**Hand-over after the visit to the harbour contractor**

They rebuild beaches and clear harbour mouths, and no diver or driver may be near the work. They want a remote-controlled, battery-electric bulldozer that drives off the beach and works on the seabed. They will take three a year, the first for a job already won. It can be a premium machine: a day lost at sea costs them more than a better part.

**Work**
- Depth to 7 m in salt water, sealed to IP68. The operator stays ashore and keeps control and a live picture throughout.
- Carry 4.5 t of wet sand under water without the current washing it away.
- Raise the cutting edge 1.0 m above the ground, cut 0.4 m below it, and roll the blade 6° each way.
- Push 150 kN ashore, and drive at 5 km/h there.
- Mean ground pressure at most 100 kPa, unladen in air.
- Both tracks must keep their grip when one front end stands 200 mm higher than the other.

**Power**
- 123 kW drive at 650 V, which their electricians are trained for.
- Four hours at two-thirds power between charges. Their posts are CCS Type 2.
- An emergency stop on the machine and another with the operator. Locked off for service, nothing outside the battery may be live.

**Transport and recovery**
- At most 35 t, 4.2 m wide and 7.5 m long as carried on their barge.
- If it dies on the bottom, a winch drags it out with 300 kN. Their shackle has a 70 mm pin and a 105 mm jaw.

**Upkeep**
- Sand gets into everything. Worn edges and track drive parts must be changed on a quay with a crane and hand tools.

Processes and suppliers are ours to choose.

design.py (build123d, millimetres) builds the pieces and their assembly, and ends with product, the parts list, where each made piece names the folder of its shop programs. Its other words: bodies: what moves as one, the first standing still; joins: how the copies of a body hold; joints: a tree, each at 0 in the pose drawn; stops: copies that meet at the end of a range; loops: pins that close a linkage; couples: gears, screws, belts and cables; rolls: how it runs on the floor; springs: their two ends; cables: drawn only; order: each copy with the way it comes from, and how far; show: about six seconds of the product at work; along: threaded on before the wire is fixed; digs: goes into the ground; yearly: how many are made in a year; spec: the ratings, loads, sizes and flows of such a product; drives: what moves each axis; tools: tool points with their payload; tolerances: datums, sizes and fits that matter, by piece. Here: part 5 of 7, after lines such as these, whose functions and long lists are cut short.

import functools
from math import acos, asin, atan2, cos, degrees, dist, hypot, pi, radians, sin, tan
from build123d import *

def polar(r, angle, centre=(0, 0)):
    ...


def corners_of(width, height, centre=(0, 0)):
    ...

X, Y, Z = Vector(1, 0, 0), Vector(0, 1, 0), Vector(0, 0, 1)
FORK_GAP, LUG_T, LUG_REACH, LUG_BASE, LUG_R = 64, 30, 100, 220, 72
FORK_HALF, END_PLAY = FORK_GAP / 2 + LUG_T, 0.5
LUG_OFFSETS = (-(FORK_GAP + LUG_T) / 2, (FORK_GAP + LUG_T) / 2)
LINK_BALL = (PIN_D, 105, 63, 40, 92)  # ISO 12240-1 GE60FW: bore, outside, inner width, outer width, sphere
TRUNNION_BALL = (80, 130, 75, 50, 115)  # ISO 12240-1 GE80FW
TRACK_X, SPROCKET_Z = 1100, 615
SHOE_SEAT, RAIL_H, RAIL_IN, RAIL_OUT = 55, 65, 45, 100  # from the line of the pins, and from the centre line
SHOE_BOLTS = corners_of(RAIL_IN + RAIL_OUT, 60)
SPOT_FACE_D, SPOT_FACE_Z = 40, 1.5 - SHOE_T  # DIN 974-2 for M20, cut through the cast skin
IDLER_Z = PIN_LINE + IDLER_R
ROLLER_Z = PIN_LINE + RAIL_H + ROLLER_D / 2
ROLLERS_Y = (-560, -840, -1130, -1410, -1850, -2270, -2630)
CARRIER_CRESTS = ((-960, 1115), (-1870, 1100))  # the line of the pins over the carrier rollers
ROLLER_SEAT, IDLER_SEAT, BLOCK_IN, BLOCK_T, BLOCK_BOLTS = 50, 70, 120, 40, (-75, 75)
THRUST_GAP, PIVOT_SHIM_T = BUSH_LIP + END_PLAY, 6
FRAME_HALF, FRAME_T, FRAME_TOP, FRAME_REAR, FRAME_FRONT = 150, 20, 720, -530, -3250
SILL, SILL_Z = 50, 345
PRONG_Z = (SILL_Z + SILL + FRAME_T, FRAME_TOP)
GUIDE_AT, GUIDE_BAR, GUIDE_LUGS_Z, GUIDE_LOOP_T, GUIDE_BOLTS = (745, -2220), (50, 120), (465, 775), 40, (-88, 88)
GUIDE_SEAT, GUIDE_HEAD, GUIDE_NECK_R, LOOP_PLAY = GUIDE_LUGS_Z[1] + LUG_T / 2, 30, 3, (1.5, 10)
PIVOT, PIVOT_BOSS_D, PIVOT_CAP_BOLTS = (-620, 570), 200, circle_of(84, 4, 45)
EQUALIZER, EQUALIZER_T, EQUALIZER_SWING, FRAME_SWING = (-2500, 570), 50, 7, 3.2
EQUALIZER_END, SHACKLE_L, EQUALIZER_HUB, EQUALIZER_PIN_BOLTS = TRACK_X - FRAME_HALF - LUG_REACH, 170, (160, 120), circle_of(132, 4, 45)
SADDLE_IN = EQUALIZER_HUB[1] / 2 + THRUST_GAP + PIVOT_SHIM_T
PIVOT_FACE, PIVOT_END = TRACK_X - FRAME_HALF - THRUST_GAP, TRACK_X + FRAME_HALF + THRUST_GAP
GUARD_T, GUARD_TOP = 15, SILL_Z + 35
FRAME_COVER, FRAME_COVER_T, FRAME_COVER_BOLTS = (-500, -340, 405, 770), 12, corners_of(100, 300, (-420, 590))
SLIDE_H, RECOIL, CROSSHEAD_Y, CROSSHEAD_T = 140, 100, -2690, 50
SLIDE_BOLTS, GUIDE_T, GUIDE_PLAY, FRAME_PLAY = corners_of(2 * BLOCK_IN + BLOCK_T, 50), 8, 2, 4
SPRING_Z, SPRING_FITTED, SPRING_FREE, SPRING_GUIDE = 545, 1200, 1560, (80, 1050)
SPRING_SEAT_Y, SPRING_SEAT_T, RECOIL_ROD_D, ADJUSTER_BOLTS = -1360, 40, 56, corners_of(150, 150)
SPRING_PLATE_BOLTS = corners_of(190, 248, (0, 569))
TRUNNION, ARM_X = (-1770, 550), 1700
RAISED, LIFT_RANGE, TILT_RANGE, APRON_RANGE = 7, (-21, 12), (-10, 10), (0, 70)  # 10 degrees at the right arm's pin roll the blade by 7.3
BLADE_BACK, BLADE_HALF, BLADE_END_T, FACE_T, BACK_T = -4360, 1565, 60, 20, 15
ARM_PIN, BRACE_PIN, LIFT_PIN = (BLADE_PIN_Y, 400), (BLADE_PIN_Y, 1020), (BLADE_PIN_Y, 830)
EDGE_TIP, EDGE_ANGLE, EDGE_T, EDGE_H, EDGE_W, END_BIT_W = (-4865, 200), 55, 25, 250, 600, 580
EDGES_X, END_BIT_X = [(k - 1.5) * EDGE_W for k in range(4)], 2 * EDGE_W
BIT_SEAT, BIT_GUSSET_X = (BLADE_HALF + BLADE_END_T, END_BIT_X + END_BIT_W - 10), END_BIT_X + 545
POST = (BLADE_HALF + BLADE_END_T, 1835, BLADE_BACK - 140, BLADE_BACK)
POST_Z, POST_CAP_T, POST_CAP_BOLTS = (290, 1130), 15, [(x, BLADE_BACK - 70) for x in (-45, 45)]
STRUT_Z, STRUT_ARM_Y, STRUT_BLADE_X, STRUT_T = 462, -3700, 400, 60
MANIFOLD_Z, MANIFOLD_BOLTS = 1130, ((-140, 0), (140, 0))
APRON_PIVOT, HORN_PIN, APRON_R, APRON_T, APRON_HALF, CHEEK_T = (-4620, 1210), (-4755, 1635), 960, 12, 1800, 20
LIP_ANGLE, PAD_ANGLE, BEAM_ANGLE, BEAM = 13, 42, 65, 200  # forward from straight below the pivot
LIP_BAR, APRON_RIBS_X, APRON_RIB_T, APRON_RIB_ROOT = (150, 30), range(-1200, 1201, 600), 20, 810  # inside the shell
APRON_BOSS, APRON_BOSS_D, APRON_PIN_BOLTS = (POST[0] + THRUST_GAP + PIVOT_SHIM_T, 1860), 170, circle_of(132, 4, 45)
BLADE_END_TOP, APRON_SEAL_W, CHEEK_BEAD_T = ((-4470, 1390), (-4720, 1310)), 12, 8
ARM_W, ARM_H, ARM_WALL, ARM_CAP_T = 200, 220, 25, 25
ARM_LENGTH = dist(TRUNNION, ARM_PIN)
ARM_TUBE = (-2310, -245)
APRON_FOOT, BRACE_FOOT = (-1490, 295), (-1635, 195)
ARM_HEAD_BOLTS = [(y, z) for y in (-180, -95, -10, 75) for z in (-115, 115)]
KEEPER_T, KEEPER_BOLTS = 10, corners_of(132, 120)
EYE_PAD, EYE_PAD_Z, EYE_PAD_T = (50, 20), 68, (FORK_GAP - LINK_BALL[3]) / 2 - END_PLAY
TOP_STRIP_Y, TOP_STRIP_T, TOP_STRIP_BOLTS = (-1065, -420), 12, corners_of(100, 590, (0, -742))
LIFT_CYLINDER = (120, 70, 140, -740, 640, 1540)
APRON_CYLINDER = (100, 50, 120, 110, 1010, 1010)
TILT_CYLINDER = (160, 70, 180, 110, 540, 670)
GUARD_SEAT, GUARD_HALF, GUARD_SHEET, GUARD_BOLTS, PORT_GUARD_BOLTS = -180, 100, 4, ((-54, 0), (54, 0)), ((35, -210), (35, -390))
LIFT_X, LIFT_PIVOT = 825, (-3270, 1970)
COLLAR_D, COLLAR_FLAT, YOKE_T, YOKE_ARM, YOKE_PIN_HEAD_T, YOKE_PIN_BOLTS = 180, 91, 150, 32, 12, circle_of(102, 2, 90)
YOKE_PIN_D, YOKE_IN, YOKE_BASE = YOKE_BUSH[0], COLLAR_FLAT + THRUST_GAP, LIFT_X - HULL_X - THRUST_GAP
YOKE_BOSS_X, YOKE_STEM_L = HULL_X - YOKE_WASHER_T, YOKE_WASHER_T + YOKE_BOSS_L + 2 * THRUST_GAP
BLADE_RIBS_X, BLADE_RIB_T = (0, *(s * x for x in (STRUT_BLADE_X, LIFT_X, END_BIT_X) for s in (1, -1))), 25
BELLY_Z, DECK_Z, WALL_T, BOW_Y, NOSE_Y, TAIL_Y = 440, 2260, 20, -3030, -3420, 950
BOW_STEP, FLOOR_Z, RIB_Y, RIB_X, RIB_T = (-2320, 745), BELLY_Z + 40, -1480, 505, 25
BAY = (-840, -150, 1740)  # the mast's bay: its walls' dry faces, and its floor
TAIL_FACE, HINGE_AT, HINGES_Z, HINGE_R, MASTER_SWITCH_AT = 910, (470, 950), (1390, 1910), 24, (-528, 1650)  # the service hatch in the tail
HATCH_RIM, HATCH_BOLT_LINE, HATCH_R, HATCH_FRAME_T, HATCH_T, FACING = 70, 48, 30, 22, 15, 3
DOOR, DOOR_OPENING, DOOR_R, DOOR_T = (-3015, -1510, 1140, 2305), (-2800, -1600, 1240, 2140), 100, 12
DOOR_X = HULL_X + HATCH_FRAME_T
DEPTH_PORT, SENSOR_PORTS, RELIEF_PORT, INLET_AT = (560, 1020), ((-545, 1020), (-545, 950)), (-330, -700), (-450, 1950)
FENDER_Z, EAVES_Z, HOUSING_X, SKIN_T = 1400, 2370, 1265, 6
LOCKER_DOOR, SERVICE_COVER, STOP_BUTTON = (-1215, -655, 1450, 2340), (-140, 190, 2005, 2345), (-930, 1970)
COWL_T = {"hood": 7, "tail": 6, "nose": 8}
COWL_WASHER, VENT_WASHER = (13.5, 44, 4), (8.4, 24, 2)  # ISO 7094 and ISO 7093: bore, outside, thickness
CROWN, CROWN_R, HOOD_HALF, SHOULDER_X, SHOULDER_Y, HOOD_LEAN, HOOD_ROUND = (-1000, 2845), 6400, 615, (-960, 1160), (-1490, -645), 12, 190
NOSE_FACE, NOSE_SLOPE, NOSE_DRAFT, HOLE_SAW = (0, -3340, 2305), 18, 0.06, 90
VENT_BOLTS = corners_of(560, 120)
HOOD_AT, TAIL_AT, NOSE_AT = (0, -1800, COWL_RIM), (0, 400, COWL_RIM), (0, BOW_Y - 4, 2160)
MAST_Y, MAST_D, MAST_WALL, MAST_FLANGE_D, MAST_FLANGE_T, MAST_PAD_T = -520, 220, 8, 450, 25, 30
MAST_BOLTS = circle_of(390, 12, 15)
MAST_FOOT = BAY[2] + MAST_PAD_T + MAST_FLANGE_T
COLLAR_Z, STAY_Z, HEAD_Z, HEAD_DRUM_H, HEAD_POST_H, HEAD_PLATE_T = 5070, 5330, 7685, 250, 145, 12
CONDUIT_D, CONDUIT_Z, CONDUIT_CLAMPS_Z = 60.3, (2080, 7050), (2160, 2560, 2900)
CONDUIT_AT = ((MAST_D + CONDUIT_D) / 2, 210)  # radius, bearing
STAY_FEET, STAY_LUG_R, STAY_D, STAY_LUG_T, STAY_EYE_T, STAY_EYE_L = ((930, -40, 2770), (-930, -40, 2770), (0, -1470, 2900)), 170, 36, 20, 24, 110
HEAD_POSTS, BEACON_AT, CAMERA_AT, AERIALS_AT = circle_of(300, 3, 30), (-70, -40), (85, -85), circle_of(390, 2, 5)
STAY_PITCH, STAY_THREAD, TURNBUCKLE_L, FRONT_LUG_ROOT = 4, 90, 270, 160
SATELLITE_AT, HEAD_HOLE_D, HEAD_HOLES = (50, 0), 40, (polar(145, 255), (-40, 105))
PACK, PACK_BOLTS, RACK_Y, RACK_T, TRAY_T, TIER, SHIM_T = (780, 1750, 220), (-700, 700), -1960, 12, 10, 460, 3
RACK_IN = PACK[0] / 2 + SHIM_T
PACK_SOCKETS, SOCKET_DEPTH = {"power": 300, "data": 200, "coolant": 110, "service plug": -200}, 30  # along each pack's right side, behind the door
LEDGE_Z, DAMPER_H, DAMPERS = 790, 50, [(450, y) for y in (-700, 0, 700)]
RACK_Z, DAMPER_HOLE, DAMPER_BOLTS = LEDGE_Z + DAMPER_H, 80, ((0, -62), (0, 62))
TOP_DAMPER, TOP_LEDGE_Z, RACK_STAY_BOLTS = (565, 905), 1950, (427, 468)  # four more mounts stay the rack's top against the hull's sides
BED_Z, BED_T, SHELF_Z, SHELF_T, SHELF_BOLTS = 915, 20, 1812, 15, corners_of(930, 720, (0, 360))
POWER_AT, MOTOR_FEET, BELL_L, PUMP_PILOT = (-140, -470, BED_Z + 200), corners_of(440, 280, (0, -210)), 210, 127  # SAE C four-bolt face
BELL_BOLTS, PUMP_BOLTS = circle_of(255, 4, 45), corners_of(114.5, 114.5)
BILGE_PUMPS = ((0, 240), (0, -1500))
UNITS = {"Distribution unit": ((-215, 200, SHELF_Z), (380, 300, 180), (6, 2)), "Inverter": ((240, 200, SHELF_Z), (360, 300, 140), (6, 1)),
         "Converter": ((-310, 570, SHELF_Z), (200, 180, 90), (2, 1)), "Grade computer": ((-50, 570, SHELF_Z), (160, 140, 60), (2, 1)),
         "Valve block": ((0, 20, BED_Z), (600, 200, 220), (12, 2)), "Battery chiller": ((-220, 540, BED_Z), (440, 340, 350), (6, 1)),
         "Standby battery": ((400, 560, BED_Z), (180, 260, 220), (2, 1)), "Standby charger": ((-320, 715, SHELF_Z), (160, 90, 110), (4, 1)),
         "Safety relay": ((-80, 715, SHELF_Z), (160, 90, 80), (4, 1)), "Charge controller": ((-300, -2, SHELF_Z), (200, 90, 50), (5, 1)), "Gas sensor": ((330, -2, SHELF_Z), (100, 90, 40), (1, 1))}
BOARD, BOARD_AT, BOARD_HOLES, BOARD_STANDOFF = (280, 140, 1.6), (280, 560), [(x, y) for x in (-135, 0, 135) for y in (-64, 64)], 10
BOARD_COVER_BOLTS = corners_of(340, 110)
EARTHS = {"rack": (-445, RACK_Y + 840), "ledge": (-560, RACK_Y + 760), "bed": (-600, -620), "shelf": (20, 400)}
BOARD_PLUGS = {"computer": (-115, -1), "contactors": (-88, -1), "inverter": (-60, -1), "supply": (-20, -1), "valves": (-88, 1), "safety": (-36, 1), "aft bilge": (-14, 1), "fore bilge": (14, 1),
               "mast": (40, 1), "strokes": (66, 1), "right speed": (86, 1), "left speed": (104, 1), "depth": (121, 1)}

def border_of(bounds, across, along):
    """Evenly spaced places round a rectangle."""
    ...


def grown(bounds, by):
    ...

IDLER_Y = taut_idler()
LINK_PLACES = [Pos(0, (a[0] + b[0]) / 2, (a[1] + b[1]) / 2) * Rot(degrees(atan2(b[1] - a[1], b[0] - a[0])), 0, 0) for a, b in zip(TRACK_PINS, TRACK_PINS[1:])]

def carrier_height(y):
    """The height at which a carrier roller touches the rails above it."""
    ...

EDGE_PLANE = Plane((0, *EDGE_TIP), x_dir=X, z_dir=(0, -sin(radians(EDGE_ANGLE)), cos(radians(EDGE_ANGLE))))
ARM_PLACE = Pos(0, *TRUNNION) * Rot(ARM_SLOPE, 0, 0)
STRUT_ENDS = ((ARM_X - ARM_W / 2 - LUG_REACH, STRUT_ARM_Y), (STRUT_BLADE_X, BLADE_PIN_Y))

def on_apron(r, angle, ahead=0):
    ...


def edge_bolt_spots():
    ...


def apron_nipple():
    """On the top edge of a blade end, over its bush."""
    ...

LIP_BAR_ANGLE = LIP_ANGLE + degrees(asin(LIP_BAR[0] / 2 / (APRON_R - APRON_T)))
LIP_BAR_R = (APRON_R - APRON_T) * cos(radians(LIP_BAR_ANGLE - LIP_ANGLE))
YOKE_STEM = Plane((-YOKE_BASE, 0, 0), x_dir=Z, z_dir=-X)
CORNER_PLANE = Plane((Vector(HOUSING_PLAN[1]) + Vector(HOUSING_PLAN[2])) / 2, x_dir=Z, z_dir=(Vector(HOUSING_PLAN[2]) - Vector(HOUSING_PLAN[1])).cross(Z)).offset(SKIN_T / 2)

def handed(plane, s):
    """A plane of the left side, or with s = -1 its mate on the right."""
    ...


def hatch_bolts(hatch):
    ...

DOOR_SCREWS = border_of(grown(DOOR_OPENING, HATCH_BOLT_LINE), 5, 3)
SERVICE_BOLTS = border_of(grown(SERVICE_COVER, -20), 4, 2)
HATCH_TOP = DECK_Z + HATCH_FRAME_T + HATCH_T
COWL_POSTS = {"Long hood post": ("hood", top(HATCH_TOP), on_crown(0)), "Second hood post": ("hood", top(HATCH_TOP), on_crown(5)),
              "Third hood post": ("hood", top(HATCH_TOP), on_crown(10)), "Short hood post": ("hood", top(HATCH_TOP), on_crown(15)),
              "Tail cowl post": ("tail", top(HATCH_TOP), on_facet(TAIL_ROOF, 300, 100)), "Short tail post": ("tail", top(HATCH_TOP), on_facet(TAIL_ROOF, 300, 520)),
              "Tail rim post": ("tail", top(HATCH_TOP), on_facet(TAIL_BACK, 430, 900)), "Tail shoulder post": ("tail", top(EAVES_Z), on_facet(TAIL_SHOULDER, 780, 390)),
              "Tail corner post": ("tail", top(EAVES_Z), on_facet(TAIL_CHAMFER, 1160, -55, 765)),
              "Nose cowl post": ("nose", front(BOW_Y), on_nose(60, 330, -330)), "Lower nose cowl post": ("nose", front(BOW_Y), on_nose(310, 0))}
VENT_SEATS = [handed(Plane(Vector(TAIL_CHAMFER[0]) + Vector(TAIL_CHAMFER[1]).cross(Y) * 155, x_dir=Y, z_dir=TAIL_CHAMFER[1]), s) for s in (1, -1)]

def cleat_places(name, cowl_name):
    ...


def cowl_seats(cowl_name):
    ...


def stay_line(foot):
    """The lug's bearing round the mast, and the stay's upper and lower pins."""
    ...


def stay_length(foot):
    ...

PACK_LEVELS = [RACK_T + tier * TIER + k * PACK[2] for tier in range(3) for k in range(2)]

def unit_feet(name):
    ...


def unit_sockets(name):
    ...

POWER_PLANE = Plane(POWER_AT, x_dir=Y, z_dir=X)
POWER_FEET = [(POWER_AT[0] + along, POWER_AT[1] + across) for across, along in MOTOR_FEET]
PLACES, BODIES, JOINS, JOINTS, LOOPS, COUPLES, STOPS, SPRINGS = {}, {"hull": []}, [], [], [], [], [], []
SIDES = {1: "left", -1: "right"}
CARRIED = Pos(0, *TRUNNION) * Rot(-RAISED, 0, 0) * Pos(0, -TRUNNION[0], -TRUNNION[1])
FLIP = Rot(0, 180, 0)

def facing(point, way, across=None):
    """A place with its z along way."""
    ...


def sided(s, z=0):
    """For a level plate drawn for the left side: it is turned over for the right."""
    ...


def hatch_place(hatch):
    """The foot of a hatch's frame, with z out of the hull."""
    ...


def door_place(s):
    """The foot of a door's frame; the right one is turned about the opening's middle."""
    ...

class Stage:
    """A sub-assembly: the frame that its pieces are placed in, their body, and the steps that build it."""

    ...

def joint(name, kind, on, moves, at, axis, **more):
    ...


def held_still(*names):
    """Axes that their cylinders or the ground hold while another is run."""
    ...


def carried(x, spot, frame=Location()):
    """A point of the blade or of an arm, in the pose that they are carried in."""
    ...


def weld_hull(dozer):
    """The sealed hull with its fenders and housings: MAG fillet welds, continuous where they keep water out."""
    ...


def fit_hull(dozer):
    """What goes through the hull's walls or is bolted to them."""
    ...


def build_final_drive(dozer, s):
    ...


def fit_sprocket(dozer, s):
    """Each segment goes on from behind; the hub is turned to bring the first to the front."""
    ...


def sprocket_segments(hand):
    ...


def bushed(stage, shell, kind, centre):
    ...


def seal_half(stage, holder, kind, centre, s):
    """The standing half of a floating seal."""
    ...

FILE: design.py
def build_track_frame(dozer, s):
    hand, centre = SIDES[s], Pos(s * TRACK_X, 0, 0)
    body, yoke_body, idler_body = f"{hand} frame", f"{hand} idler yoke", f"{hand} idler"
    frame = Stage(body, centre, body)
    floor = frame.put("Frame floor")
    seat = frame.put("Spring seat", weld=floor)
    walls = {k: frame.put("Frame side", Pos(k * (FRAME_HALF - FRAME_T / 2), 0, 0), k * X, weld=[floor, seat]) for k in SIDES}
    roof = frame.put("Frame roof", weld=list(walls.values()))
    boss = frame.put("Frame boss", facing((0, *PIVOT), X), X, weld=list(walls.values()))
    for k, wall in walls.items():
        sill = frame.put("Frame sill", Pos(k * (BLOCK_IN + BLOCK_T / 2), 0, 0), -Z, weld=wall)
        guards = [frame.put(guard, Pos(k * (BLOCK_IN + (BLOCK_T + SILL + GUARD_T) / 2), 0, 0), k * X, weld=sill) for guard in ("Rear roller guard", "Front roller guard")]
        rib = frame.put("Prong rib", sided(k, PRONG_Z[0] - FRAME_T / 2), k * X, weld=[wall, sill])
        web = frame.put("Prong web", sided(k, sum(PRONG_Z) / 2), k * X, weld=wall)
        frame.put("Prong cheek", sided(k, sum(PRONG_Z) / 2), k * X, weld=[roof, rib, web])
        if k != s:
            frame.put("Guide loop", Pos(s * (GUIDE_AT[0] - TRACK_X), GUIDE_AT[1]) * sided(s, sum(GUIDE_LUGS_Z) / 2), k * X, weld=wall)
            bracket = frame.put("Shackle bracket", Pos(s * (EQUALIZER_END - TRACK_X), EQUALIZER[0], 0) * Rot(0, 0, 90 - 90 * s), k * X, weld=[wall, sill, guards[1]])
    doubler = frame.put("Trunnion pad", Pos(s * (FRAME_HALF + 20), *TRUNNION), s * X, weld=walls[s])
    frame.put("Trunnion", facing((s * FRAME_HALF, *TRUNNION), s * X), s * X, weld=doubler)
    crests = [Vector(0, y, carrier_height(y)) for y, _ in CARRIER_CRESTS]
    posts = frame.put("Carrier post", [Pos(crest - s * (FRAME_HALF + BLOCK_T / 2) * X) for crest in crests], -s * X, weld=walls[-s])
    frame.put("Frame end cover", Pos(s * (FRAME_HALF + FRAME_COVER_T / 2), 0, 0), s * X, 100)
    frame.bolts(16, 30, facing((s * (FRAME_HALF + FRAME_COVER_T), 0, 0), s * X), [(y, s * z) for y, z in FRAME_COVER_BOLTS])
    for k in SIDES:
        frame.bush("Pivot bush", "Pivot seal", facing((k * FRAME_HALF, *PIVOT), k * X, Z), boss)
    frame.ball((s * (EQUALIZER_END - TRACK_X), EQUALIZER[0], EQUALIZER[1] - SHACKLE_L), bracket, f"{hand} shackle", way=Y)

    for k, y in enumerate(ROLLERS_Y):
        name, axis = f"{hand} roller {k + 1}", Vector(0, y, ROLLER_Z)
        roller = Stage(name, centre, name)
        bushed(roller, roller.put("Track roller", facing(axis, X)), "Roller", axis)
        shaft = roller.put("Roller shaft", facing(axis, s * X), X, 350, body)
        for e in SIDES:
            end = Stage(f"{name} block {SIDES[e]}", centre, body)
            seal_half(end, end.put("Roller block", Pos(axis + e * (BLOCK_IN + BLOCK_T / 2) * X) * Rot(0, 0, 90 - 90 * e), press=shaft), "Roller", axis, e)
            roller.fit(end, e * X, 60)
        roller.put("Roller plug", facing(axis + s * (BLOCK_IN + BLOCK_T) * X, s * X), s * X, 20, body)
        frame.fit(roller, -Z)
        joint(name, "hinge", body, name, centre.position + axis, X)
    frame.bolts(16, 60, Pos(0, 0, SILL_Z - 35) * FLIP, [(e * (BLOCK_IN + BLOCK_T / 2), y + off) for y in ROLLERS_Y for off in BLOCK_BOLTS for e in SIDES])

    axis = Vector(0, IDLER_Y, IDLER_Z)
    idler = Stage(idler_body, centre, idler_body)
    hub = idler.put("Idler hub", facing(axis, X))
    disc = idler.put("Idler disc", facing(axis, X), X, weld=hub)
    for k in SIDES:
        idler.put("Idler rim", facing(axis, k * X), k * X, weld=disc)
    bushed(idler, hub, "Idler", axis)
    shaft = idler.put("Idler shaft", facing(axis, s * X), X, 350, yoke_body)
    for k in SIDES:
        slide = Stage(f"{hand} idler slide {SIDES[k]}", centre, yoke_body)
        bar = slide.put("Idler slide", Pos(k * (BLOCK_IN + BLOCK_T / 2), 0, 0) * sided(k, IDLER_Z), press=shaft)
        for e in SIDES:
            slide.put("Slide guide", Pos(axis) * Pos(k * (FRAME_HALF - FRAME_T - GUIDE_PLAY - GUIDE_T / 2), 0, e * (SLIDE_H / 2 - END_PLAY + 15)), e * Z, weld=bar)
        seal_half(slide, bar, "Idler", axis, k)
        idler.fit(slide, k * X, 60)
    idler.put("Roller plug", facing(axis + s * (BLOCK_IN + BLOCK_T) * X, s * X), s * X, 20, yoke_body)
    recoil, back = Stage(f"{hand} recoil", centre, yoke_body), facing((0, CROSSHEAD_Y, SPRING_Z), Y)
    crosshead = recoil.put("Crosshead")
    recoil.fit(idler, -Y)
    recoil.bolts(16, 70, facing((0, CROSSHEAD_Y, IDLER_Z), Y), SLIDE_BOLTS)
    cartridge = Stage(f"{hand} spring cartridge", centre, yoke_body)
    cartridge.put("Track adjuster", back, Y)
    springs = [cartridge.put(name, facing((0, SPRING_SEAT_Y, SPRING_Z), -Y), Y, 1400) for name in ("Inner recoil spring", "Recoil spring")]
    spring_plate = cartridge.put("Spring plate", way=Y, travel=200, body=body)
    nut = cartridge.put("Recoil nut", facing((0, SPRING_SEAT_Y + SPRING_SEAT_T, SPRING_Z), Y), Y, 80)
    recoil.fit(cartridge, Y)
    for k in SIDES:
        recoil.bolts(16, 35, back * Pos(0, 0, 15), [spot for spot in ADJUSTER_BOLTS if k * spot[0] > 0], path=[40 * Y, 200 * k * X])
    frame.fit(recoil, -Y, 2100)
    frame.bolts(16, 70, facing((0, SPRING_SEAT_Y + 2 * SPRING_SEAT_T, 0), Y, -X), SPRING_PLATE_BOLTS)
    for k, (crest, post) in enumerate(zip(crests, posts)):
        name = f"{hand} carrier roller {k + 1}"
        roller = Stage(name, centre, name)
        bushed(roller, roller.put("Carrier roller", facing(crest, X)), "Roller", crest)
        shaft = roller.put("Carrier shaft", facing(crest, s * X), s * X, 400, body, press=post)
        for e in SIDES:
            end = Stage(f"{name} collar {SIDES[e]}", centre, body)
            seal_half(end, end.put("Carrier collar", facing(crest, e * X), press=shaft), "Roller", crest, e)
            roller.fit(end, e * X, 100)
        roller.retain(facing(crest + s * FRAME_HALF * X, s * X), body)
        frame.fit(roller, s * X)
        frame.retain(facing(crest - s * (FRAME_HALF + BLOCK_T) * X, -s * X))
        joint(name, "hinge", body, name, centre.position + crest, X)
    dozer.fit(frame, s * X, 1000)

    joint(body, "hinge", "hull", body, (s * TRACK_X, *PIVOT), X, range=[-FRAME_SWING, FRAME_SWING], holds_by="load")
    joint(f"{hand} recoil", "slide", body, yoke_body, centre.position + axis, Y, range=[0, RECOIL])
    joint(idler_body, "hinge", yoke_body, idler_body, centre.position + axis, X)
    STOPS.append({"joint": f"{hand} recoil", "at": 0, "between": [nut, spring_plate]})
    STOPS.append({"joint": f"{hand} recoil", "at": RECOIL, "between": [crosshead, walls[s]]})
    SPRINGS.extend({"copy": spring, "from": [body, [s * TRACK_X, SPRING_SEAT_Y, SPRING_Z]], "to": [yoke_body, [s * TRACK_X, SPRING_SEAT_Y - SPRING_FITTED, SPRING_Z]]} for spring in springs)


def build_equalizer(dozer):
    bar = Stage("equalizer", Pos(0, *EQUALIZER), "equalizer")
    beam = bar.put("Equalizer bar")
    hub = bar.put("Equalizer hub", facing((0, 0, 0), Y), Y, 150, weld=beam)
    for s, hand in SIDES.items():
        bar.bush("Equalizer bush", "Swing seal", facing(s * EQUALIZER_HUB[1] / 2 * Y, s * Y), hub)
        bar.ball(s * EQUALIZER_END * X, beam, f"{hand} shackle", way=Y)
    dozer.fit(bar, -Z, 400)
    dozer.put("Pivot shim", [bar.at * facing(s * SADDLE_IN * Y, -s * Y) for s in SIDES], -Z, 400)
    pin = facing((0, *EQUALIZER), -Y)
    head = pin * Pos(0, 0, SADDLE_IN + LUG_T + 12)
    dozer.put("Equalizer pin", pin, [-220 * Y, -400 * Z])
    dozer.bolts(12, 30, head, EQUALIZER_PIN_BOLTS, path=[-200 * Y, -400 * Z])
    dozer.nipple(head, path=[-200 * Y, -400 * Z])
    joint("equalizer", "hinge", "hull", "equalizer", (0, *EQUALIZER), Y, range=[-EQUALIZER_SWING, EQUALIZER_SWING], holds_by="load", after=held_still("tilt rod", "apron"))
    STOPS.extend({"joint": "equalizer", "at": -s * EQUALIZER_SWING, "between": [beam, f"{hand.capitalize()} hull side-1"]} for s, hand in SIDES.items())


def fit_track(dozer, s):
    hand, centre = SIDES[s], Pos(s * TRACK_X, 0, 0)
    cap = facing((s * PIVOT_END, *PIVOT), s * X)
    dozer.nipple(cap)
    dozer.put("Pivot cap", cap, s * X, 100)
    dozer.bolts(16, 35, cap * Pos(0, 0, 15), PIVOT_CAP_BOLTS)
    guide = Pos(s * GUIDE_AT[0], GUIDE_AT[1], GUIDE_SEAT)
    dozer.put("Guide bar", guide, travel=400)
    dozer.bolts(16, 60, guide * Pos(0, 0, GUIDE_HEAD), [(0, y) for y in GUIDE_BOLTS])
    shackle, upper = f"{hand} shackle", Vector(s * EQUALIZER_END, *EQUALIZER)
    for off in LUG_OFFSETS:
        dozer.put("Shackle plate", Pos(upper + off * Y), -Z, 400, shackle)
    for point in (upper, upper - SHACKLE_L * Z):
        dozer.pin(point, -Y, shackle)
    joint(shackle, "ball", "equalizer", shackle, upper, Z, range={"turn": [-1, 1], "tilt": [-10, 10], "lean": [-10, 10]})
    LOOPS.append({"between": [shackle, f"{hand} frame"], "at": list(upper - SHACKLE_L * Z), "axis": [0, 1, 0], "type": "ball"})
    fit_sprocket(dozer, s)
    chain = dozer.put("Track chain", centre, "opened")
    for link in LINK_PLACES:
        at = centre * link * Pos(0, 0, -SHOE_SEAT)
        dozer.put("Track shoe", at, -at.z_axis.direction, 60)
        dozer.bolts(20, 45, at * Pos(0, 0, SPOT_FACE_Z) * FLIP, SHOE_BOLTS)
    rim = next(copy for copy in BODIES[f"{hand} idler"] if copy.startswith("Idler rim"))
    COUPLES.append({"follows": f"{hand} idler", "drive": f"{hand} sprocket", "between": [rim, sprocket_segments(hand)[1 + (s < 0)]], "belt": chain})


def build_arm(dozer, s):
    """The left arm, its brace and the diagonal strut make a rigid triangle with the blade; the right arm swings against it to tilt it."""
    body, frame = ("blade", "left frame") if s > 0 else ("right arm", "right frame")
    arm = Stage(f"{SIDES[s]} push arm", CARRIED * Pos(s * ARM_X, 0, 0) * ARM_PLACE, body)
    beam = arm.put("Arm tube")
    head = arm.put("Arm head", way=Y, weld=arm.put("Arm cap", Pos(0, ARM_TUBE[1] + ARM_CAP_T / 2, 0), Y, weld=beam))
    eye = arm.put("Fixed arm eye" if s > 0 else "Arm eye", Pos(0, -ARM_LENGTH, 0), -Y, weld=arm.put("Arm cap", Pos(0, ARM_TUBE[0] - ARM_CAP_T / 2, 0), -Y, weld=beam))
    arm.put("Trunnion hood", Pos(s * 50, 0, 0), s * X, weld=head)
    arm.put("Arm bracket", [Pos(off, 0, 0) for off in LUG_OFFSETS], weld=beam)
    arm.put("Arm step", weld=[beam, head])
    arm.put("Arm guard", weld=beam)
    arm.put("Arm wear strip", Pos(s * (ARM_W / 2 + 6), 0, 0), s * X, weld=beam)
    if s > 0:
        arm.put("Lug", [arm.at.inverse() * CARRIED * facing((*STRUT_ENDS[0], STRUT_Z + off), -Y, Z) for off in LUG_OFFSETS], -X, weld=beam)
    else:
        for k in SIDES:
            arm.put("Eye pad", [facing((k * LINK_BALL[3] / 2, -ARM_LENGTH, e * EYE_PAD_Z), k * X) for e in SIDES], k * X, 50, weld=eye)
    arm.put("Arm top strip")
    arm.bolts(12, 30, Pos(0, 0, ARM_H / 2 + TOP_STRIP_T), TOP_STRIP_BOLTS)
    arm.ball((0, 0, 0), head, frame if s > 0 else "trunnion ring", "Trunnion")
    for k in SIDES:
        seat = facing(k * TRUNNION_BALL[3] / 2 * X, k * X)
        arm.put("Race keeper", seat, k * X, 100)
        arm.bolts(16, 30, seat * Pos(0, 0, KEEPER_T), KEEPER_BOLTS, path=[100 * k * X])
    if s < 0:
        arm.ball((0, -ARM_LENGTH, 0), eye, "eye ring")
    dozer.fit(arm, s * X, 300)
    end = facing((s * (ARM_X + (TRUNNION_BALL[2] + END_PLAY) / 2), *TRUNNION), s * X)
    dozer.put("Large end washer", end, s * X, 100, frame)
    dozer.bolts(20, 45, end * Pos(0, 0, 15), body=frame)
    dozer.put("Trunnion cover", arm.at * Pos(s * 80, 0, 0), s * X, 100, body)
    dozer.bolts(12, 25, arm.at * facing((s * 85, 0, 0), s * X), ARM_HEAD_BOLTS, body)


def build_blade(dozer):
    blade = Stage("blade", CARRIED, "blade")
    face = blade.put("Blade face")
    ribs = blade.put("Blade rib", [Pos(x, 0, 0) for x in BLADE_RIBS_X], Y, weld=face)
    back = blade.put("Blade back", way=Y - Z, weld=[face, *ribs])
    blade.put("Lip gusset", [Pos(x, 0, 0) for x in BLADE_RIBS_X], -Z, weld=[face, back])
    crown = blade.put("Blade crown", way=Y + Z, weld=[face, back])
    ends = {}
    for s in SIDES:
        ends[s] = blade.put("Blade end", Pos(s * (BLADE_HALF + BLADE_END_T / 2), 0, 0), s * X, weld=[face, back, crown])
        post = blade.put("Blade post", Pos(s * sum(POST[:2]) / 2, 0, 0), s * X, weld=ends[s])
        blade.put("Post cap", Pos(s * sum(POST[:2]) / 2, 0, 0), weld=post)
        seat = blade.put("Bit seat", Location(EDGE_PLANE) * sided(s, -EDGE_T - FACE_T / 2), s * X, weld=ends[s])
        blade.put("Bit gusset", Pos(s * BIT_GUSSET_X, 0, 0), s * X, weld=[seat, post])
        blade.put("Blade wing", Pos(s * (POST[1] + 10), 0, 0), s * X, weld=post)
        blade.put("Lug", [Pos(s * ARM_X + off, *pin) for pin in (ARM_PIN, BRACE_PIN) for off in LUG_OFFSETS], Y, weld=post)
        blade.put("Lug", [Pos(s * LIFT_X + off, *LIFT_PIN) for off in LUG_OFFSETS], Y, weld=back)
        fin = blade.put("Spill fin", Pos(s * (BLADE_HALF - 10), BLADE_BACK + 10, 0) * Rot(0, 0, 90 - 90 * s), Y, weld=crown)
        blade.put("Fin gusset", Pos(s * (BLADE_HALF - 35), BLADE_BACK + 20, 0), Y, weld=fin)
    blade.put("Lug", [facing((*STRUT_ENDS[1], STRUT_Z + off), -X, Z) for off in LUG_OFFSETS], Y, weld=back)
    for s in SIDES:
        blade.put("Apron pin seal", facing((s * BLADE_HALF, *APRON_PIVOT), s * X), s * X, 80, press=ends[s])
        blade.bush("Swing bush", "Swing seal", facing((s * POST[0], *APRON_PIVOT), s * X, apron_nipple().z_dir), ends[s])
        blade.nipple(Pos(s * (BLADE_HALF + BLADE_END_T / 2), 0, 0) * Location(apron_nipple()))
    edge, out = Location(EDGE_PLANE), EDGE_PLANE.z_dir
    blade.put("Cutting edge", [edge * Pos(x, 0) for x in EDGES_X], out, 100)
    for s, hand in SIDES.items():
        blade.put(f"{hand.capitalize()} end bit", edge * Pos(s * END_BIT_X, 0), out, 100)
    blade.put("Plough bolt", [edge * Pos(*spot) for spot in edge_bolt_spots()], out, 80)
    blade.put("Edge nut", [edge * Pos(*spot, -EDGE_T - FACE_T) * FLIP for spot in edge_bolt_spots()], -out, 35)
    manifold = facing((0, BLADE_BACK, MANIFOLD_Z), Y)
    blade.put("Hose manifold", manifold, Y, 100)
    blade.bolts(12, 25, manifold * Pos(0, 0, 10), MANIFOLD_BOLTS)
    dozer.fit(blade, -Y)

    links = Stage("blade links", CARRIED, "blade")
    links.put("Fork shim", [facing((ARM_X + s * STRUT_T / 2, *ARM_PIN), s * X) for s in SIDES], -Z, 300)
    for s in SIDES:
        links.pin((s * ARM_X, *ARM_PIN), s * X)
    along = Vector(STRUT_ENDS[1]) - Vector(STRUT_ENDS[0])
    links.put("Diagonal strut", facing((*STRUT_ENDS[0], STRUT_Z), -Z, along), -X, 450)
    for end in STRUT_ENDS:
        links.pin((*end, STRUT_Z), Z)
        links.lock((*end, STRUT_Z), along.cross(Z))
    foot, head = (ARM_PLACE * Pos(ARM_X, *BRACE_FOOT)).position, Vector(ARM_X, *BRACE_PIN)
    brace = Stage("brace", CARRIED, "blade")
    bar = brace.put("Brace bar", facing(foot, head - foot))
    for a, b in ((foot, head), (head, foot)):
        brace.put("Brace eye", facing(a, b - a, X if a is foot else -X), a - b, weld=bar)
    links.fit(brace)
    for end in (foot, head):
        links.pin(end, X)
        links.lock(end, (head - foot).cross(X))
    dozer.steps += links.steps

    right_trunnion, right_pin, left_trunnion = Vector(-ARM_X, *TRUNNION), carried(-ARM_X, ARM_PIN), Vector(ARM_X, *TRUNNION)
    joint("lift", "hinge", "right frame", "trunnion ring", right_trunnion, -X, range=list(LIFT_RANGE), after=held_still("tilt", "apron", "equalizer"))
    joint("arm roll", "hinge", "trunnion ring", "right arm", right_trunnion, right_pin - right_trunnion, range=[-8, 8])
    joint("arm sway", "hinge", "right arm", "eye ring", right_pin, (right_pin - right_trunnion).cross(X), range=[-1, 1])
    joint("tilt", "hinge", "eye ring", "blade", right_pin, -X, range=list(TILT_RANGE), after=held_still("lift", "apron", "equalizer"))
    LOOPS.append({"between": ["blade", "left frame"], "at": list(left_trunnion), "axis": [1, 0, 0], "type": "ball"})


def build_apron(dozer):
    apron = Stage("apron", CARRIED, "apron")
    beam = apron.put("Apron beam", Pos(0, *on_apron(APRON_R + 25 - BEAM / 2, BEAM_ANGLE, BEAM / 2)) * Rot(-BEAM_ANGLE, 0, 0))
    shell = apron.put("Apron shell", way=-Z, weld=beam)
    lip = apron.put("Apron lip", Pos(0, *on_apron(LIP_BAR_R, LIP_BAR_ANGLE)) * Rot(-LIP_BAR_ANGLE, 0, 0), weld=shell)
    apron.put("Apron rib", [Pos(x, 0, 0) for x in APRON_RIBS_X], X, 2 * APRON_HALF, weld=[shell, lip, beam])
    for s in SIDES:
        inner = apron.put("Apron horn", Pos(s * (ARM_X + LUG_OFFSETS[0]), 0, 0), Y, weld=beam)
        boss = apron.put("Apron boss", facing((0, *APRON_PIVOT), s * X), s * X, weld=inner)
        web = apron.put("Horn web", Pos(s * ARM_X, 0, 0), s * X, weld=inner)
        outer = apron.put("Apron horn", Pos(s * (ARM_X + LUG_OFFSETS[1]), 0, 0), s * X, weld=[beam, boss, web])
        cap = apron.put("Cheek cap", Pos(s * (APRON_HALF + ARM_X + FORK_HALF) / 2, 0, 0), s * X, weld=outer)
        cheek = apron.put("Apron cheek", Pos(s * (APRON_HALF + CHEEK_T / 2), 0, 0), s * X, weld=[beam, shell, lip, boss, cap])
        for piece, seams in (("Cheek rib", [cheek, boss]), ("Cheek pad", cheek)):
            apron.put(piece, Pos(s * (APRON_HALF + CHEEK_T + 7.5), 0, 0), s * X, weld=seams)
        apron.put("Cheek bead", Pos(s * (APRON_HALF + CHEEK_T + CHEEK_BEAD_T / 2), 0, 0), s * X, weld=cheek)
    dozer.fit(apron, -Y, 1200)
    for s in SIDES:
        at = CARRIED * facing((0, *APRON_PIVOT), s * X)
        dozer.put("Pivot shim", at * Pos(0, 0, APRON_BOSS[0] - PIVOT_SHIM_T), body="apron")
        dozer.put("Apron pin", at, s * X, 320, "apron")
        dozer.bolts(12, 25, at * Pos(0, 0, APRON_BOSS[1] + 10), APRON_PIN_BOLTS, "apron")
    joint("apron", "hinge", "blade", "apron", carried(0, APRON_PIVOT), -X, range=list(APRON_RANGE), after=held_still("lift", "tilt", "equalizer"))


def cylinder(name, kind, pivot, eye, eye_body):
    """A bought cylinder from its pivot to its rod's eye, with the eye's bearing."""
    stage, way = Stage(f"{name} cylinder", body=f"{name} barrel"), eye - pivot
    barrel = stage.put(f"{kind} barrel", facing(pivot, way, -X if kind == "Lift" else X))
    stage.steps.pop()
    rod = stage.put(f"{kind} rod", facing(eye, way), body=f"{name} rod")
    stage.steps[-1]["put"].append(barrel)
    stage.ball(eye, rod, eye_body, body=f"{name} rod")
    LOOPS.append({"between": [f"{name} rod", eye_body], "at": list(eye), "axis": [1, 0, 0], "type": "ball"})
    return stage, barrel


def pinned_cylinder(dozer, name, kind, on, pivot, eye_body, eye, stroke):
    stage, barrel = cylinder(name, kind, pivot, eye, eye_body)
    stage.ball(pivot, barrel, on)
    if kind == "Tilt":
        guard = Stage("rod guard", facing(eye, eye - pivot), f"{name} rod")
        guard.put("Rod guard", way=-Y, weld=guard.put("Rod guard end"))
        guard.put("Port guard", way=-X)
        guard.bolts(8, 12, facing((-GUARD_HALF - 2 * GUARD_SHEET, 0, 0), -X), [(y, -z) for y, z in PORT_GUARD_BOLTS])
        stage.fit(guard, -guard.at.y_axis.direction, 200)
        stage.bolts(12, 25, guard.at * Pos(0, 0, GUARD_SEAT + 12), GUARD_BOLTS, guard.body)
    dozer.fit(stage, Z + 0.2 * Y, 400)
    for point, body in ((pivot, on), (eye, eye_body)):
        dozer.pin(point, X * (point.X / ARM_X), body)
    joint(f"{name} barrel", "ball", on, f"{name} barrel", pivot, eye - pivot, range={"turn": [-5, 5], "tilt": [-12, 12], "lean": [-12, 12]})
    joint(f"{name} rod", "slide", f"{name} barrel", f"{name} rod", eye, eye - pivot, range=stroke_left(stroke, pivot, eye))


def stroke_left(sizes, pivot, eye):
    """How far the rod can go in and out from where it stands."""
    *_, start, end, length = sizes
    tail = (eye - pivot).length - length
    return [start + 25 - tail, end - 140 - tail]


def build_lift(dozer, s):
    name, pivot, eye = f"{SIDES[s]} lift", Vector(s * LIFT_X, *LIFT_PIVOT), carried(s * LIFT_X, LIFT_PIN)
    at, body = facing(pivot, eye - pivot, s * X), f"{name} yoke"
    fork = Stage(body, body=body)
    stem = at * Location(YOKE_STEM)
    fork.put("Yoke washer", stem, -s * X, 450, glue=fork.put("Lift yoke", at))
    dozer.fit(fork, s * X, 450)
    end, reach = stem * Pos(0, 0, YOKE_STEM_L), [-60 * s * X, -400 * Y]
    dozer.nipple(end, body, reach)
    dozer.put("Yoke cap", end, reach, body=body)
    dozer.bolts(16, 35, end * Pos(0, 0, 15), PIVOT_CAP_BOLTS, body, reach)
    ram, barrel = cylinder(name, "Lift", pivot, eye, "blade")
    pins = [at * Rot(turn, 0, 0) for turn in (90, -90)]
    for place in pins:
        ram.bush("Yoke bush", "Yoke seal", place * Pos(0, 0, COLLAR_FLAT), barrel)
    dozer.fit(ram, [200 * (pivot - eye).normalized(), 200 * s * X])
    for place in pins:
        head = place * Pos(0, 0, YOKE_IN + YOKE_ARM + YOKE_PIN_HEAD_T)
        dozer.put("Yoke pin", place, place.z_axis.direction, 80, body)
        dozer.bolts(12, 30, head, YOKE_PIN_BOLTS, body)
        dozer.nipple(head, body)
    dozer.pin(eye, s * X, "blade")
    joint(body, "hinge", "hull", body, pivot, X, range=[-22, 24])
    joint(f"{name} barrel", "hinge", body, f"{name} barrel", pivot, (eye - pivot).cross(X), range=[-9, 9])
    joint(f"{name} rod", "slide", f"{name} barrel", f"{name} rod", eye, eye - pivot, range=stroke_left(LIFT_CYLINDER, pivot, eye))


def bolt_down(stage, name):
    place = UNITS[name][0]
    under_hatch = Vector(-place[0], 280 - place[1])
    stage.put(name, Pos(place), [400 * Z, under_hatch, 1000 * Z] if place[2] == BED_Z else Z)
    stage.bolts(12, 25, Pos(0, 0, place[2] + 10), unit_feet(name), path=[430 * Z, under_hatch])


def build_power(dozer):
    for spot in BILGE_PUMPS:
        dozer.put("Bilge pump", Pos(*spot, FLOOR_Z + WALL_T), travel=2000)
        dozer.bolts(12, 25, Pos(*spot, FLOOR_Z + WALL_T + 10), corners_of(120, 120))
    dozer.bolts(8, 12, Pos(*EARTHS["bed"], BED_Z), path=[100 * Z, 300 * X + 900 * Y])
    dozer.bolts(8, 12, Pos(*EARTHS["ledge"], LEDGE_Z), path=[100 * Z, 300 * X])
    power = Stage("power unit", Location(POWER_PLANE))
    shaft = power.unit("Electric motor", "Electric motor shaft", Location(), "pump drive")
    power.put("Coupling", body="pump drive", press=shaft)
    power.put("Bell housing")
    power.bolts(12, 30, Pos(0, 0, 15), BELL_BOLTS)
    dozer.fit(power, [20 * Z, 200 * X + 830 * Y, 1500 * Z])
    dozer.bolts(16, 40, Pos(0, 0, BED_Z + 20), POWER_FEET, path=[480 * Z, 200 * X + 830 * Y])
    pump = Stage("pump", power.at * Pos(0, 0, BELL_L))
    pump.unit("Pump stack", "Pump shaft", Location(), "pump drive")
    dozer.move(pump.steps[0]["put"], [70 * X, 300 * Y, 530 * Y - 200 * X, 1500 * Z], 0)
    for k in SIDES:
        dozer.bolts(12, 30, pump.at * Pos(0, 0, 15), [spot for spot in PUMP_BOLTS if k * spot[0] > 0], path=[35 * X, 150 * k * Y, 300 * Z, (830 - 150 * k) * Y, 1200 * Z])
    joint("pump drive", "hinge", "hull", "pump drive", POWER_AT, X)
    shelf = Stage("electronics")
    shelf.put("Electronics shelf")
    for name, (place, *_) in UNITS.items():
        bolt_down(dozer if place[2] == BED_Z else shelf, name)
    board = Pos(*BOARD_AT, SHELF_Z)
    shelf.put("Board standoff", [board * Pos(*spot) for spot in BOARD_HOLES], travel=20)
    shelf.put("Driver board", board * Pos(0, 0, BOARD_STANDOFF), travel=100)
    shelf.put("Board screw", [board * Pos(*spot, BOARD_STANDOFF + BOARD[2]) for spot in BOARD_HOLES], travel=20)
    shelf.put("Board cover", board, travel=150)
    shelf.bolts(8, 12, board * Pos(0, 0, 2), BOARD_COVER_BOLTS)
    shelf.bolts(8, 12, Pos(*EARTHS["shelf"], SHELF_Z))
    dozer.fit(shelf, travel=800)
    dozer.bolts(12, 30, Pos(0, 0, SHELF_Z), SHELF_BOLTS)

    feet = [(s * x, RACK_Y + y) for s in SIDES for x, y in DAMPERS]
    dozer.put("Rack damper", [Pos(*spot, LEDGE_Z) for spot in feet], travel=100)
    dozer.bolts(12, 30, Pos(0, 0, LEDGE_Z + 8), [(x + u, y + v) for x, y in feet for u, v in DAMPER_BOLTS])
    corners, stay_z = [(s, k) for s in SIDES for k in SIDES], TOP_LEDGE_Z + DAMPER_H
    for s, k in corners:
        seat = Pos(s * TOP_DAMPER[0], RACK_Y + k * TOP_DAMPER[1], TOP_LEDGE_Z)
        dozer.put("Rack damper", seat, [70 * Z, -300 * s * X - 200 * k * Y, 500 * Z])
        dozer.bolts(12, 30, seat * Pos(0, 0, 8), DAMPER_BOLTS, path=[70 * Z, -300 * s * X - 200 * k * Y])
    rack = Stage("battery rack", Pos(0, RACK_Y, RACK_Z))
    base = rack.put("Rack base")
    frames = rack.put("Rack side", [Pos(s * (RACK_IN + RACK_T / 2), 0, 0) for s in SIDES], weld=base)
    for s, k in corners:
        rack.put("Rack lug", Pos(0, 0, stay_z - RACK_Z - WALL_T / 2) * Rot(90 - 90 * k, 90 - 90 * s, 0), s * X + k * Y, 100, weld=frames[s < 0])
    rack.put("Rack tray", [Pos(0, 0, z - TRAY_T) for z in PACK_LEVELS[2::2]], Y, 1900, weld=frames)
    for z in PACK_LEVELS:
        rack.put("Battery pack", Pos(0, 0, z), Y, 1900)
    for s in SIDES:
        for y in PACK_BOLTS:
            rack.put("Pack shim", [Pos(s * (RACK_IN - SHIM_T / 2), y, z) for z in PACK_LEVELS[::2]], y * Y, 300)
        rack.bolts(16, 35, facing((s * (RACK_IN + RACK_T), 0, 0), s * X), [(y, s * (z + PACK[2] / 2)) for y in PACK_BOLTS for z in PACK_LEVELS])
    rack.bolts(8, 12, Pos(*EARTHS["rack"]) * Pos(0, -RACK_Y, RACK_T))
    dozer.fit(rack, travel=1600)
    dozer.bolts(20, 40, Pos(0, 0, RACK_Z + RACK_T), feet)
    for s, k in corners:
        at, out = Pos(0, RACK_Y + k * TOP_DAMPER[1], stay_z + WALL_T), [60 * Z, -200 * s * X, 400 * Z]
        dozer.put("Rack stay", at * sided(s, -WALL_T / 2), out)
        dozer.bolts(16, 40, at, [(s * x, 0) for x in RACK_STAY_BOLTS])
        dozer.bolts(20, 45, at, [(s * TOP_DAMPER[0], 0)], path=out)

def close_hull(dozer):
    for hatch, cowl_name, ribs in (("battery", "hood", (-2450, -1950, *(STAY_FEET[2][1] + s * (FRONT_LUG_ROOT / 2 + 20) for s in SIDES))), ("machinery", "tail", (130, 590)), ("belly", None, ()), ("tail", None, ())):
        name, lid, foot = hatch.capitalize() + " hatch", Stage(f"{hatch} hatch"), hatch_place(hatch)
        way, seat = foot.z_axis.direction, foot * Pos(0, 0, HATCH_FRAME_T)
        dozer.put(f"{name} gasket", foot, way, 200, glue=f"{name} frame-1")
        cover = lid.put(name, seat, way)
        if cowl_name:
            lid.put("Hatch rib", [Pos(0, y, HATCH_TOP) for y in ribs], weld=cover)
            lid.put("Hatch cleat", cleat_places("Hatch cleat", cowl_name), weld=cover)
        for post, (on, ground, _) in COWL_POSTS.items():
            if on == cowl_name and ground.origin.Z == HATCH_TOP:
                lid.posts(post, weld=cover)
        if hatch == "battery":
            lid.put("Front stay lug", facing(STAY_FEET[2], X, Z), weld=cover)
        if hatch == "tail":
            lid.put("Hinge arm", [Pos(0, 0, z) for z in HINGES_Z], Y, weld=cover)
        dozer.fit(lid, way)
        dozer.bolts(16, 35, seat * Pos(0, 0, HATCH_T), hatch_bolts(hatch))
    dozer.put("Hinge screw", [Pos(*HINGE_AT, z) for z in HINGES_Z], travel=50)
    outside = facing((-HOUSING_X - 4, 0, 0), -X)
    locker = Stage("locker door")
    locker.put("Locker door", Pos(-HOUSING_X - 2, 0, 0))
    locker.put("Stop button", facing((-HOUSING_X - 4, *STOP_BUTTON), -X), -X, 80)
    locker.put("Stop button nut", facing((-HOUSING_X, *STOP_BUTTON), X), X, 80)
    dozer.fit(locker, -X, 200)
    dozer.bolts(6, 10, outside, [(y, -z) for y, z in border_of(grown(LOCKER_DOOR, -20), 1, 2)])
    dozer.put("Service cover", Pos(-HOUSING_X - 2, 0, 0), -X, 200)
    dozer.bolts(6, 10, outside, [(y, -z) for y, z in SERVICE_BOLTS])
    corner = Location(handed(CORNER_PLANE, -1)) * Pos(1900, 0)
    dozer.put("Corner cover", corner, -X, 200)
    dozer.bolts(6, 10, corner * Pos(0, 0, 4), [(-340, 0), (340, 0)])


def fit_doors(dozer):
    """Each hangs from a crane by its tabs. On the finished machine the same way is free: past the hood's shoulder, and up behind the lift cylinder."""
    knee = polar((DOOR_T + SKIN_T) / 2, 45, polar(80, 135, (DOOR_X + DOOR_T / 2, DOOR[3])))
    for s, hand in SIDES.items():
        dozer.put("Door gasket", door_place(s), s * X, 15, glue=f"Door frame-{1 + (s < 0)}")
        door, skin = Stage(f"{hand} door"), s * (DOOR_X + DOOR_T)
        leaf = door.put(f"{hand.capitalize()} door")
        door.put("Door rib", Pos(skin + s * 7.5, 0, 0), s * X, weld=leaf)
        door.put("Door rail", facing((skin, -2500, 2255), -s * Z, Y), s * X, weld=leaf)
        door.put("Door tab", [Pos(s * knee[0], y, knee[1]) * Rot(0, 0, 90 - 90 * s) for y in (-1815, -2265)], weld=leaf)
        dozer.fit(door, [22 * s * X, -110 * Y, 1800 * Z])
        dozer.put("Door screw", [facing((skin, *spot), s * X) for spot in DOOR_SCREWS], s * X, 35)


def build_mast(dozer):
    mast = Stage("mast", Pos(0, MAST_Y, 0))
    pole = mast.put("Mast tube", weld=mast.put("Mast flange", Pos(0, 0, MAST_FOOT - MAST_FLANGE_T)))
    mast.put("Mast collar", Pos(0, 0, COLLAR_Z), travel=2700, weld=pole)
    conduit = mast.put("Mast conduit", Pos(*polar(*CONDUIT_AT)), Vector(polar(*CONDUIT_AT)), weld=pole)
    mast.put("Conduit clamp", [Pos(0, 0, z) * Rot(0, 0, CONDUIT_AT[1]) for z in CONDUIT_CLAMPS_Z], Vector(polar(*CONDUIT_AT)), weld=[pole, conduit])
    mast.put("Mast rail", facing((*polar(MAST_D / 2, 245), 3560), polar(1, 335), Z), Vector(polar(1, 245)), weld=pole)
    for foot in STAY_FEET:
        bearing = stay_line(foot)[0]
        mast.put("Mast lug", facing((*polar(STAY_LUG_R, bearing), STAY_Z), polar(1, bearing + 90), polar(1, bearing)), Vector(polar(1, bearing)), weld=pole)
    drum = mast.put("Head drum", Pos(0, 0, HEAD_Z + HEAD_PLATE_T), weld=mast.put("Head disc", Pos(0, 0, HEAD_Z), weld=pole))
    deck_z = HEAD_Z + HEAD_DRUM_H + 2 * HEAD_PLATE_T
    roof_z = deck_z + HEAD_POST_H + HEAD_PLATE_T
    mast.put("Head post", [Pos(*spot, deck_z) for spot in HEAD_POSTS], weld=mast.put("Head lid", Pos(0, 0, deck_z - HEAD_PLATE_T), weld=drum))
    mast.put("Head grommet", Pos(*HEAD_HOLES[0], HEAD_Z), -Z, 50, snap="Head disc-1")
    mast.put("Head grommet", Pos(*HEAD_HOLES[1], deck_z - HEAD_PLATE_T), Z, 50, snap="Head lid-1")
    mast.put("Beacon", Pos(*BEACON_AT, deck_z), travel=200)
    mast.put("Camera", Pos(*CAMERA_AT, deck_z), travel=200)
    mast.put("Antenna plate", Pos(0, 0, roof_z - HEAD_PLATE_T), travel=100)
    mast.bolts(12, 25, Pos(0, 0, roof_z), HEAD_POSTS)
    mast.put("Satellite antenna", Pos(*SATELLITE_AT, roof_z), travel=50)
    mast.put("Aerial", [Pos(*spot, roof_z) for spot in AERIALS_AT], travel=50)
    under = Pos(0, 0, HEAD_Z) * Rot(0, 0, CONDUIT_AT[1])
    mast.put("Radio", under, Vector(polar(*CONDUIT_AT)), 300)
    mast.bolts(12, 20, under * Pos(0, 0, -8) * Rot(180, 0, 0), [polar(205, a) for a in (-15, 15)])
    dozer.fit(mast, travel=1200)
    for s in SIDES:
        dozer.bolts(20, 45, Pos(0, MAST_Y, MAST_FOOT), [spot for spot in MAST_BOLTS if s * spot[0] > 0], path=[60 * Z, 300 * s * X])


def fit_cowls(dozer):
    tail = Stage("tail cowl")
    tail.put("Tail cowl", Pos(TAIL_AT))
    for seat in VENT_SEATS:
        tail.put("Vent panel", Location(seat), seat.z_dir, 100)
        tail.bolts(8, 25, Location(seat.offset(3)), VENT_BOLTS)
        for piece, depth in (("Vent washer", COWL_T["tail"]), ("Vent nut", COWL_T["tail"] + VENT_WASHER[2])):
            tail.put(piece, [Location(seat) * Pos(*spot, -depth) * FLIP for spot in VENT_BOLTS], -seat.z_dir, 20)
    dozer.fit(tail)
    dozer.put("Hood", Pos(HOOD_AT))
    dozer.put("Nose cowl", Pos(NOSE_AT), NOSE_DRAFT * Z - Y)
    for seat in cowl_seats("tail") + cowl_seats("hood") + cowl_seats("nose"):
        in_bay = [400 * seat.z_dir, 600 * Z] if abs(seat.origin.Y - SHOULDER_Y[1]) < 10 else None
        dozer.put("Cowl washer", Location(seat), in_bay or seat.z_dir, 20)
        dozer.bolts(12, 30, Location(seat.offset(COWL_WASHER[2])), path=in_bay)
    for k, foot in enumerate(STAY_FEET):
        bearing, upper, lower = stay_line(foot)
        across = Vector(polar(1, bearing + 90)) * (-1 if foot[0] > 0 else 1)
        stay = Stage(f"stay {k + 1}", Pos(across * (STAY_LUG_T + STAY_EYE_T) / 2))
        stay.put("Rear stay" if foot[0] else "Front stay", facing(lower, upper - lower, across) * Pos(0, 0, TURNBUCKLE_L + stay_length(foot) / 2))
        for end, reach, a, b in (("Stay eye", STAY_EYE_L, upper, lower), ("Stay turnbuckle", TURNBUCKLE_L, lower, upper)):
            stay.put("Stay nut", facing(a, b - a, across) * Pos(0, 0, reach + 60), a - b, 100)
            stay.put(end, facing(a, b - a, across), a - b, 80)
        dozer.fit(stay, across, 20)
        for pin in (upper, lower):
            dozer.bolts(20, 45, facing(pin + across * (STAY_LUG_T / 2 + STAY_EYE_T), across, Z))


def build_dozer():
    dozer = Stage("dozer")
    weld_hull(dozer)
    fit_hull(dozer)
    for s in SIDES:
        build_final_drive(dozer, s)
    build_power(dozer)
    close_hull(dozer)
    fit_doors(dozer)
    build_equalizer(dozer)
    for s in SIDES:
        build_track_frame(dozer, s)
        fit_track(dozer, s)
    for s in SIDES:
        build_arm(dozer, s)
    build_blade(dozer)
    pinned_cylinder(dozer, "tilt", "Tilt", "blade", carried(-ARM_X, BRACE_PIN), "right arm", carried(-ARM_X, BRACE_FOOT, ARM_PLACE), TILT_CYLINDER)
    cap = CARRIED * Pos(-sum(POST[:2]) / 2, 0, 0)
    dozer.put("Brace cover", cap, cap.z_axis.direction, body="blade")
    dozer.bolts(12, 20, cap * Pos(0, 0, POST_Z[1] + POST_CAP_T + 5), POST_CAP_BOLTS, "blade")
    build_apron(dozer)
    for s, hand in SIDES.items():
        build_lift(dozer, s)
        pinned_cylinder(dozer, f"{hand} apron", "Apron", "blade" if s > 0 else "right arm", carried(s * ARM_X, APRON_FOOT, ARM_PLACE), "apron", carried(s * ARM_X, HORN_PIN), APRON_CYLINDER)
    build_mast(dozer)
    fit_cowls(dozer)
    return dozer.steps


ORDER = build_dozer()


# ---------------------------------------------------------------- cables and hoses

CABLES = []
ORANGE, BLACK, BLUE, GREY, EARTH = "#f06a10 plastic", "black rubber", "#2456a8 plastic", "grey plastic", "green plastic"
# How far the free lengths hang out of the straight, on the left side: to the blade, an apron cylinder, a lift cylinder's two ports, and between the tilt and apron sensors
BLADE_SAG, APRON_SAG, LIFT_SAGS, SENSOR_SAG = (0, -180, -360), (0, 0, -190), ((120, 40, -160), (100, 40, 80)), (-170, 0, 0)
APRON_CLIPS = (600, 700)  # where the two hoses come up beside the barrel


def laid(d, *corners, body="hull", at=Location()):
    """The points and directions of a line that is clipped to one body, its corners rounded."""
    points = [(at * Pos(corner)).position for corner in corners]
    through = []
    for k, (a, b) in enumerate(zip(points, points[1:])):
        way, length, bends = (b - a).normalized(), (b - a).length, (k > 0, k < len(points) - 2)
        reach = min(5 * d, length / max(sum(bends), 1))
        start, end = reach * bends[0], length - reach * bends[1]
        for along in (start, end) if end - start > d else (start if bends[1] else end,):
            through.append([body, [round(v, 1) for v in a + way * along], [round(v, 3) for v in way]])
    return through


def bight(start, end, sag):
    """The middle of a free length that hangs out by sag. Nothing holds it there: it is the slack for the joint's range."""
    a, b = Vector(start[1]), Vector(end[1])
    return [start[0], [round(v, 1) for v in (a + b) / 2 + Vector(sag)], [round(v, 3) for v in (b - a).normalized()]]


def line(d, finish, *corners, then=()):
    """A cable or hose along the hull; it hangs free from there to each stretch in then."""
    through, sag = laid(d, *corners), None
    for step in then:
        if isinstance(step, tuple):
            sag = step
        else:
            through += [bight(through[-1], step[0], sag), *step] if sag else step
            sag = None
    CABLES.append({"d": d, "finish": finish, "through": through})


def socket(name, number, rise):
    """A unit's socket, and the point over it at the height rise."""
    (x, y, z), size, _ = UNITS[name]
    u, v = unit_sockets(name)[number]
    return [(x + u, y + v, z + size[2] + 25), (x + u, y + v, rise)]


def into(name, number, rise):
    return socket(name, number, rise)[::-1]


def plug(name, level, aside=0):
    """From one of the board's plugs, out from under its cover, and up or down to a level."""
    along, edge = BOARD_PLUGS[name]
    x, y, z = BOARD_AT[0] + along + aside, BOARD_AT[1] + (270 if edge > 0 else -140), SHELF_Z + BOARD_STANDOFF + BOARD[2] + 5
    return [(x, BOARD_AT[1] + edge * BOARD[1] / 2, z), (x, y, z), (x, y, level)]


def wire_high_voltage():
    mouth, chute = SOCKET_DEPTH - PACK[0] / 2, BAY[1] + 50
    power, data, coolant = (RACK_Y + PACK_SOCKETS[name] for name in ("power", "data", "coolant"))
    levels = [RACK_Z + z + PACK[2] / 2 for z in PACK_LEVELS]
    for number, z in enumerate(levels):
        x = socket("Distribution unit", number, 0)[0][0]
        line(18, ORANGE, (mouth, power, z), (-450, power, z), (-450, -980, z), (x, -890, 1540), (x, chute, 1540), (x, chute, 2120), *into("Distribution unit", number, 2120))
    inlet = (INLET_AT[0], BAY[1] + 10, INLET_AT[1])
    line(26, ORANGE, inlet, (inlet[0], -20, inlet[2]), (inlet[0], -20, 2160), *into("Distribution unit", 6, 2160))
    line(7, GREY, (*inlet[:2], inlet[2] - 25), (inlet[0], -70, inlet[2] - 25), *into("Charge controller", 1, inlet[2] - 25))
    line(7, GREY, *socket("Charge controller", 2, 2060), (-215, 60, 2060), (-215, 200, 2060), *into("Distribution unit", 9, 2060))
    line(12, ORANGE, *socket("Distribution unit", 7, 2080), (-560, 420, 2080), (-560, 420, 1380), *into("Battery chiller", 0, 1380))
    line(10, ORANGE, *socket("Distribution unit", 8, 2080), *into("Converter", 0, 2080))
    line(28, ORANGE, *socket("Distribution unit", 11, 2150), *into("Inverter", 0, 2150))
    for d, finish, number, rise, level, terminal in ((32, ORANGE, 1, 2100, 1485, (-380, -440)), (8, GREY, 2, 2050, 1445, (-300, -540))):
        start = socket("Inverter", number, rise)
        line(d, finish, *start, (start[0][0], chute, rise), (start[0][0], chute, level), (*terminal, level), (*terminal, 1365))
    for lower, upper in zip(levels, levels[1:]):
        for d, finish, y in ((8, GREY, data), (16, BLUE, coolant)):
            line(d, finish, (mouth, y, lower + 10), (-460, y, lower + 10), (-460, y, upper - 10), (mouth, y, upper - 10))
    high, low = levels[-1] + 10, levels[0] - 10
    line(8, GREY, (mouth, data, high), (-485, data, high), (-485, -900, high), (-485, -900, 1680), (-485, -90, 1680), (-485, -90, 1880), (-400, -90, 1915), *into("Charge controller", 0, 1915))
    line(16, BLUE, (mouth, coolant, low), (-485, coolant, low), (-485, -900, low), (-90, -860, 840), (-90, 320, 840), (-90, 320, 1400), *into("Battery chiller", 2, 1400))
    line(16, BLUE, *socket("Battery chiller", 3, 1460), (-440, -200, 1460), (-440, -390, 1440), (-440, -390, 1365))
    line(16, BLUE, *socket("Battery chiller", 4, 1635), (590, 455, 1635), (590, 300, 2060), *into("Inverter", 5, 2060))


def bond_cases():
    """Every high-voltage case is bonded to the hull; the packs are through the rack that they are bolted to."""
    rack, ledge, bed, shelf = ((*EARTHS[name], z + 5) for name, z in (("rack", RACK_Z + RACK_T), ("ledge", LEDGE_Z), ("bed", BED_Z), ("shelf", SHELF_Z)))
    over = lambda spot, rise: (*spot[:2], spot[2] + rise)
    line(9, EARTH, rack, over(rack, 60), over(ledge, 122), ledge)
    line(9, EARTH, bed, over(bed, 195), (bed[0], POWER_AT[1], POWER_AT[2]), (POWER_AT[0] - 420, *POWER_AT[1:]))
    line(6, EARTH, bed, (-615, bed[1], bed[2] + 40), (-615, 540, bed[2] + 80), (-440, 540, bed[2] + 80))
    line(9, EARTH, bed, (-585, -560, bed[2] + 50), (-585, -150, bed[2] + 50), (-520, 0, bed[2] + 50), (-520, 400, bed[2] + 50), (-520, 400, shelf[2] + 45), over(shelf, 45), shelf)
    for x, y in ((-100, 350), (130, 350), (-260, 480)):
        line(6, EARTH, shelf, (x, (shelf[1] + y) / 2, shelf[2] + 20), (x, y, shelf[2] + 20))
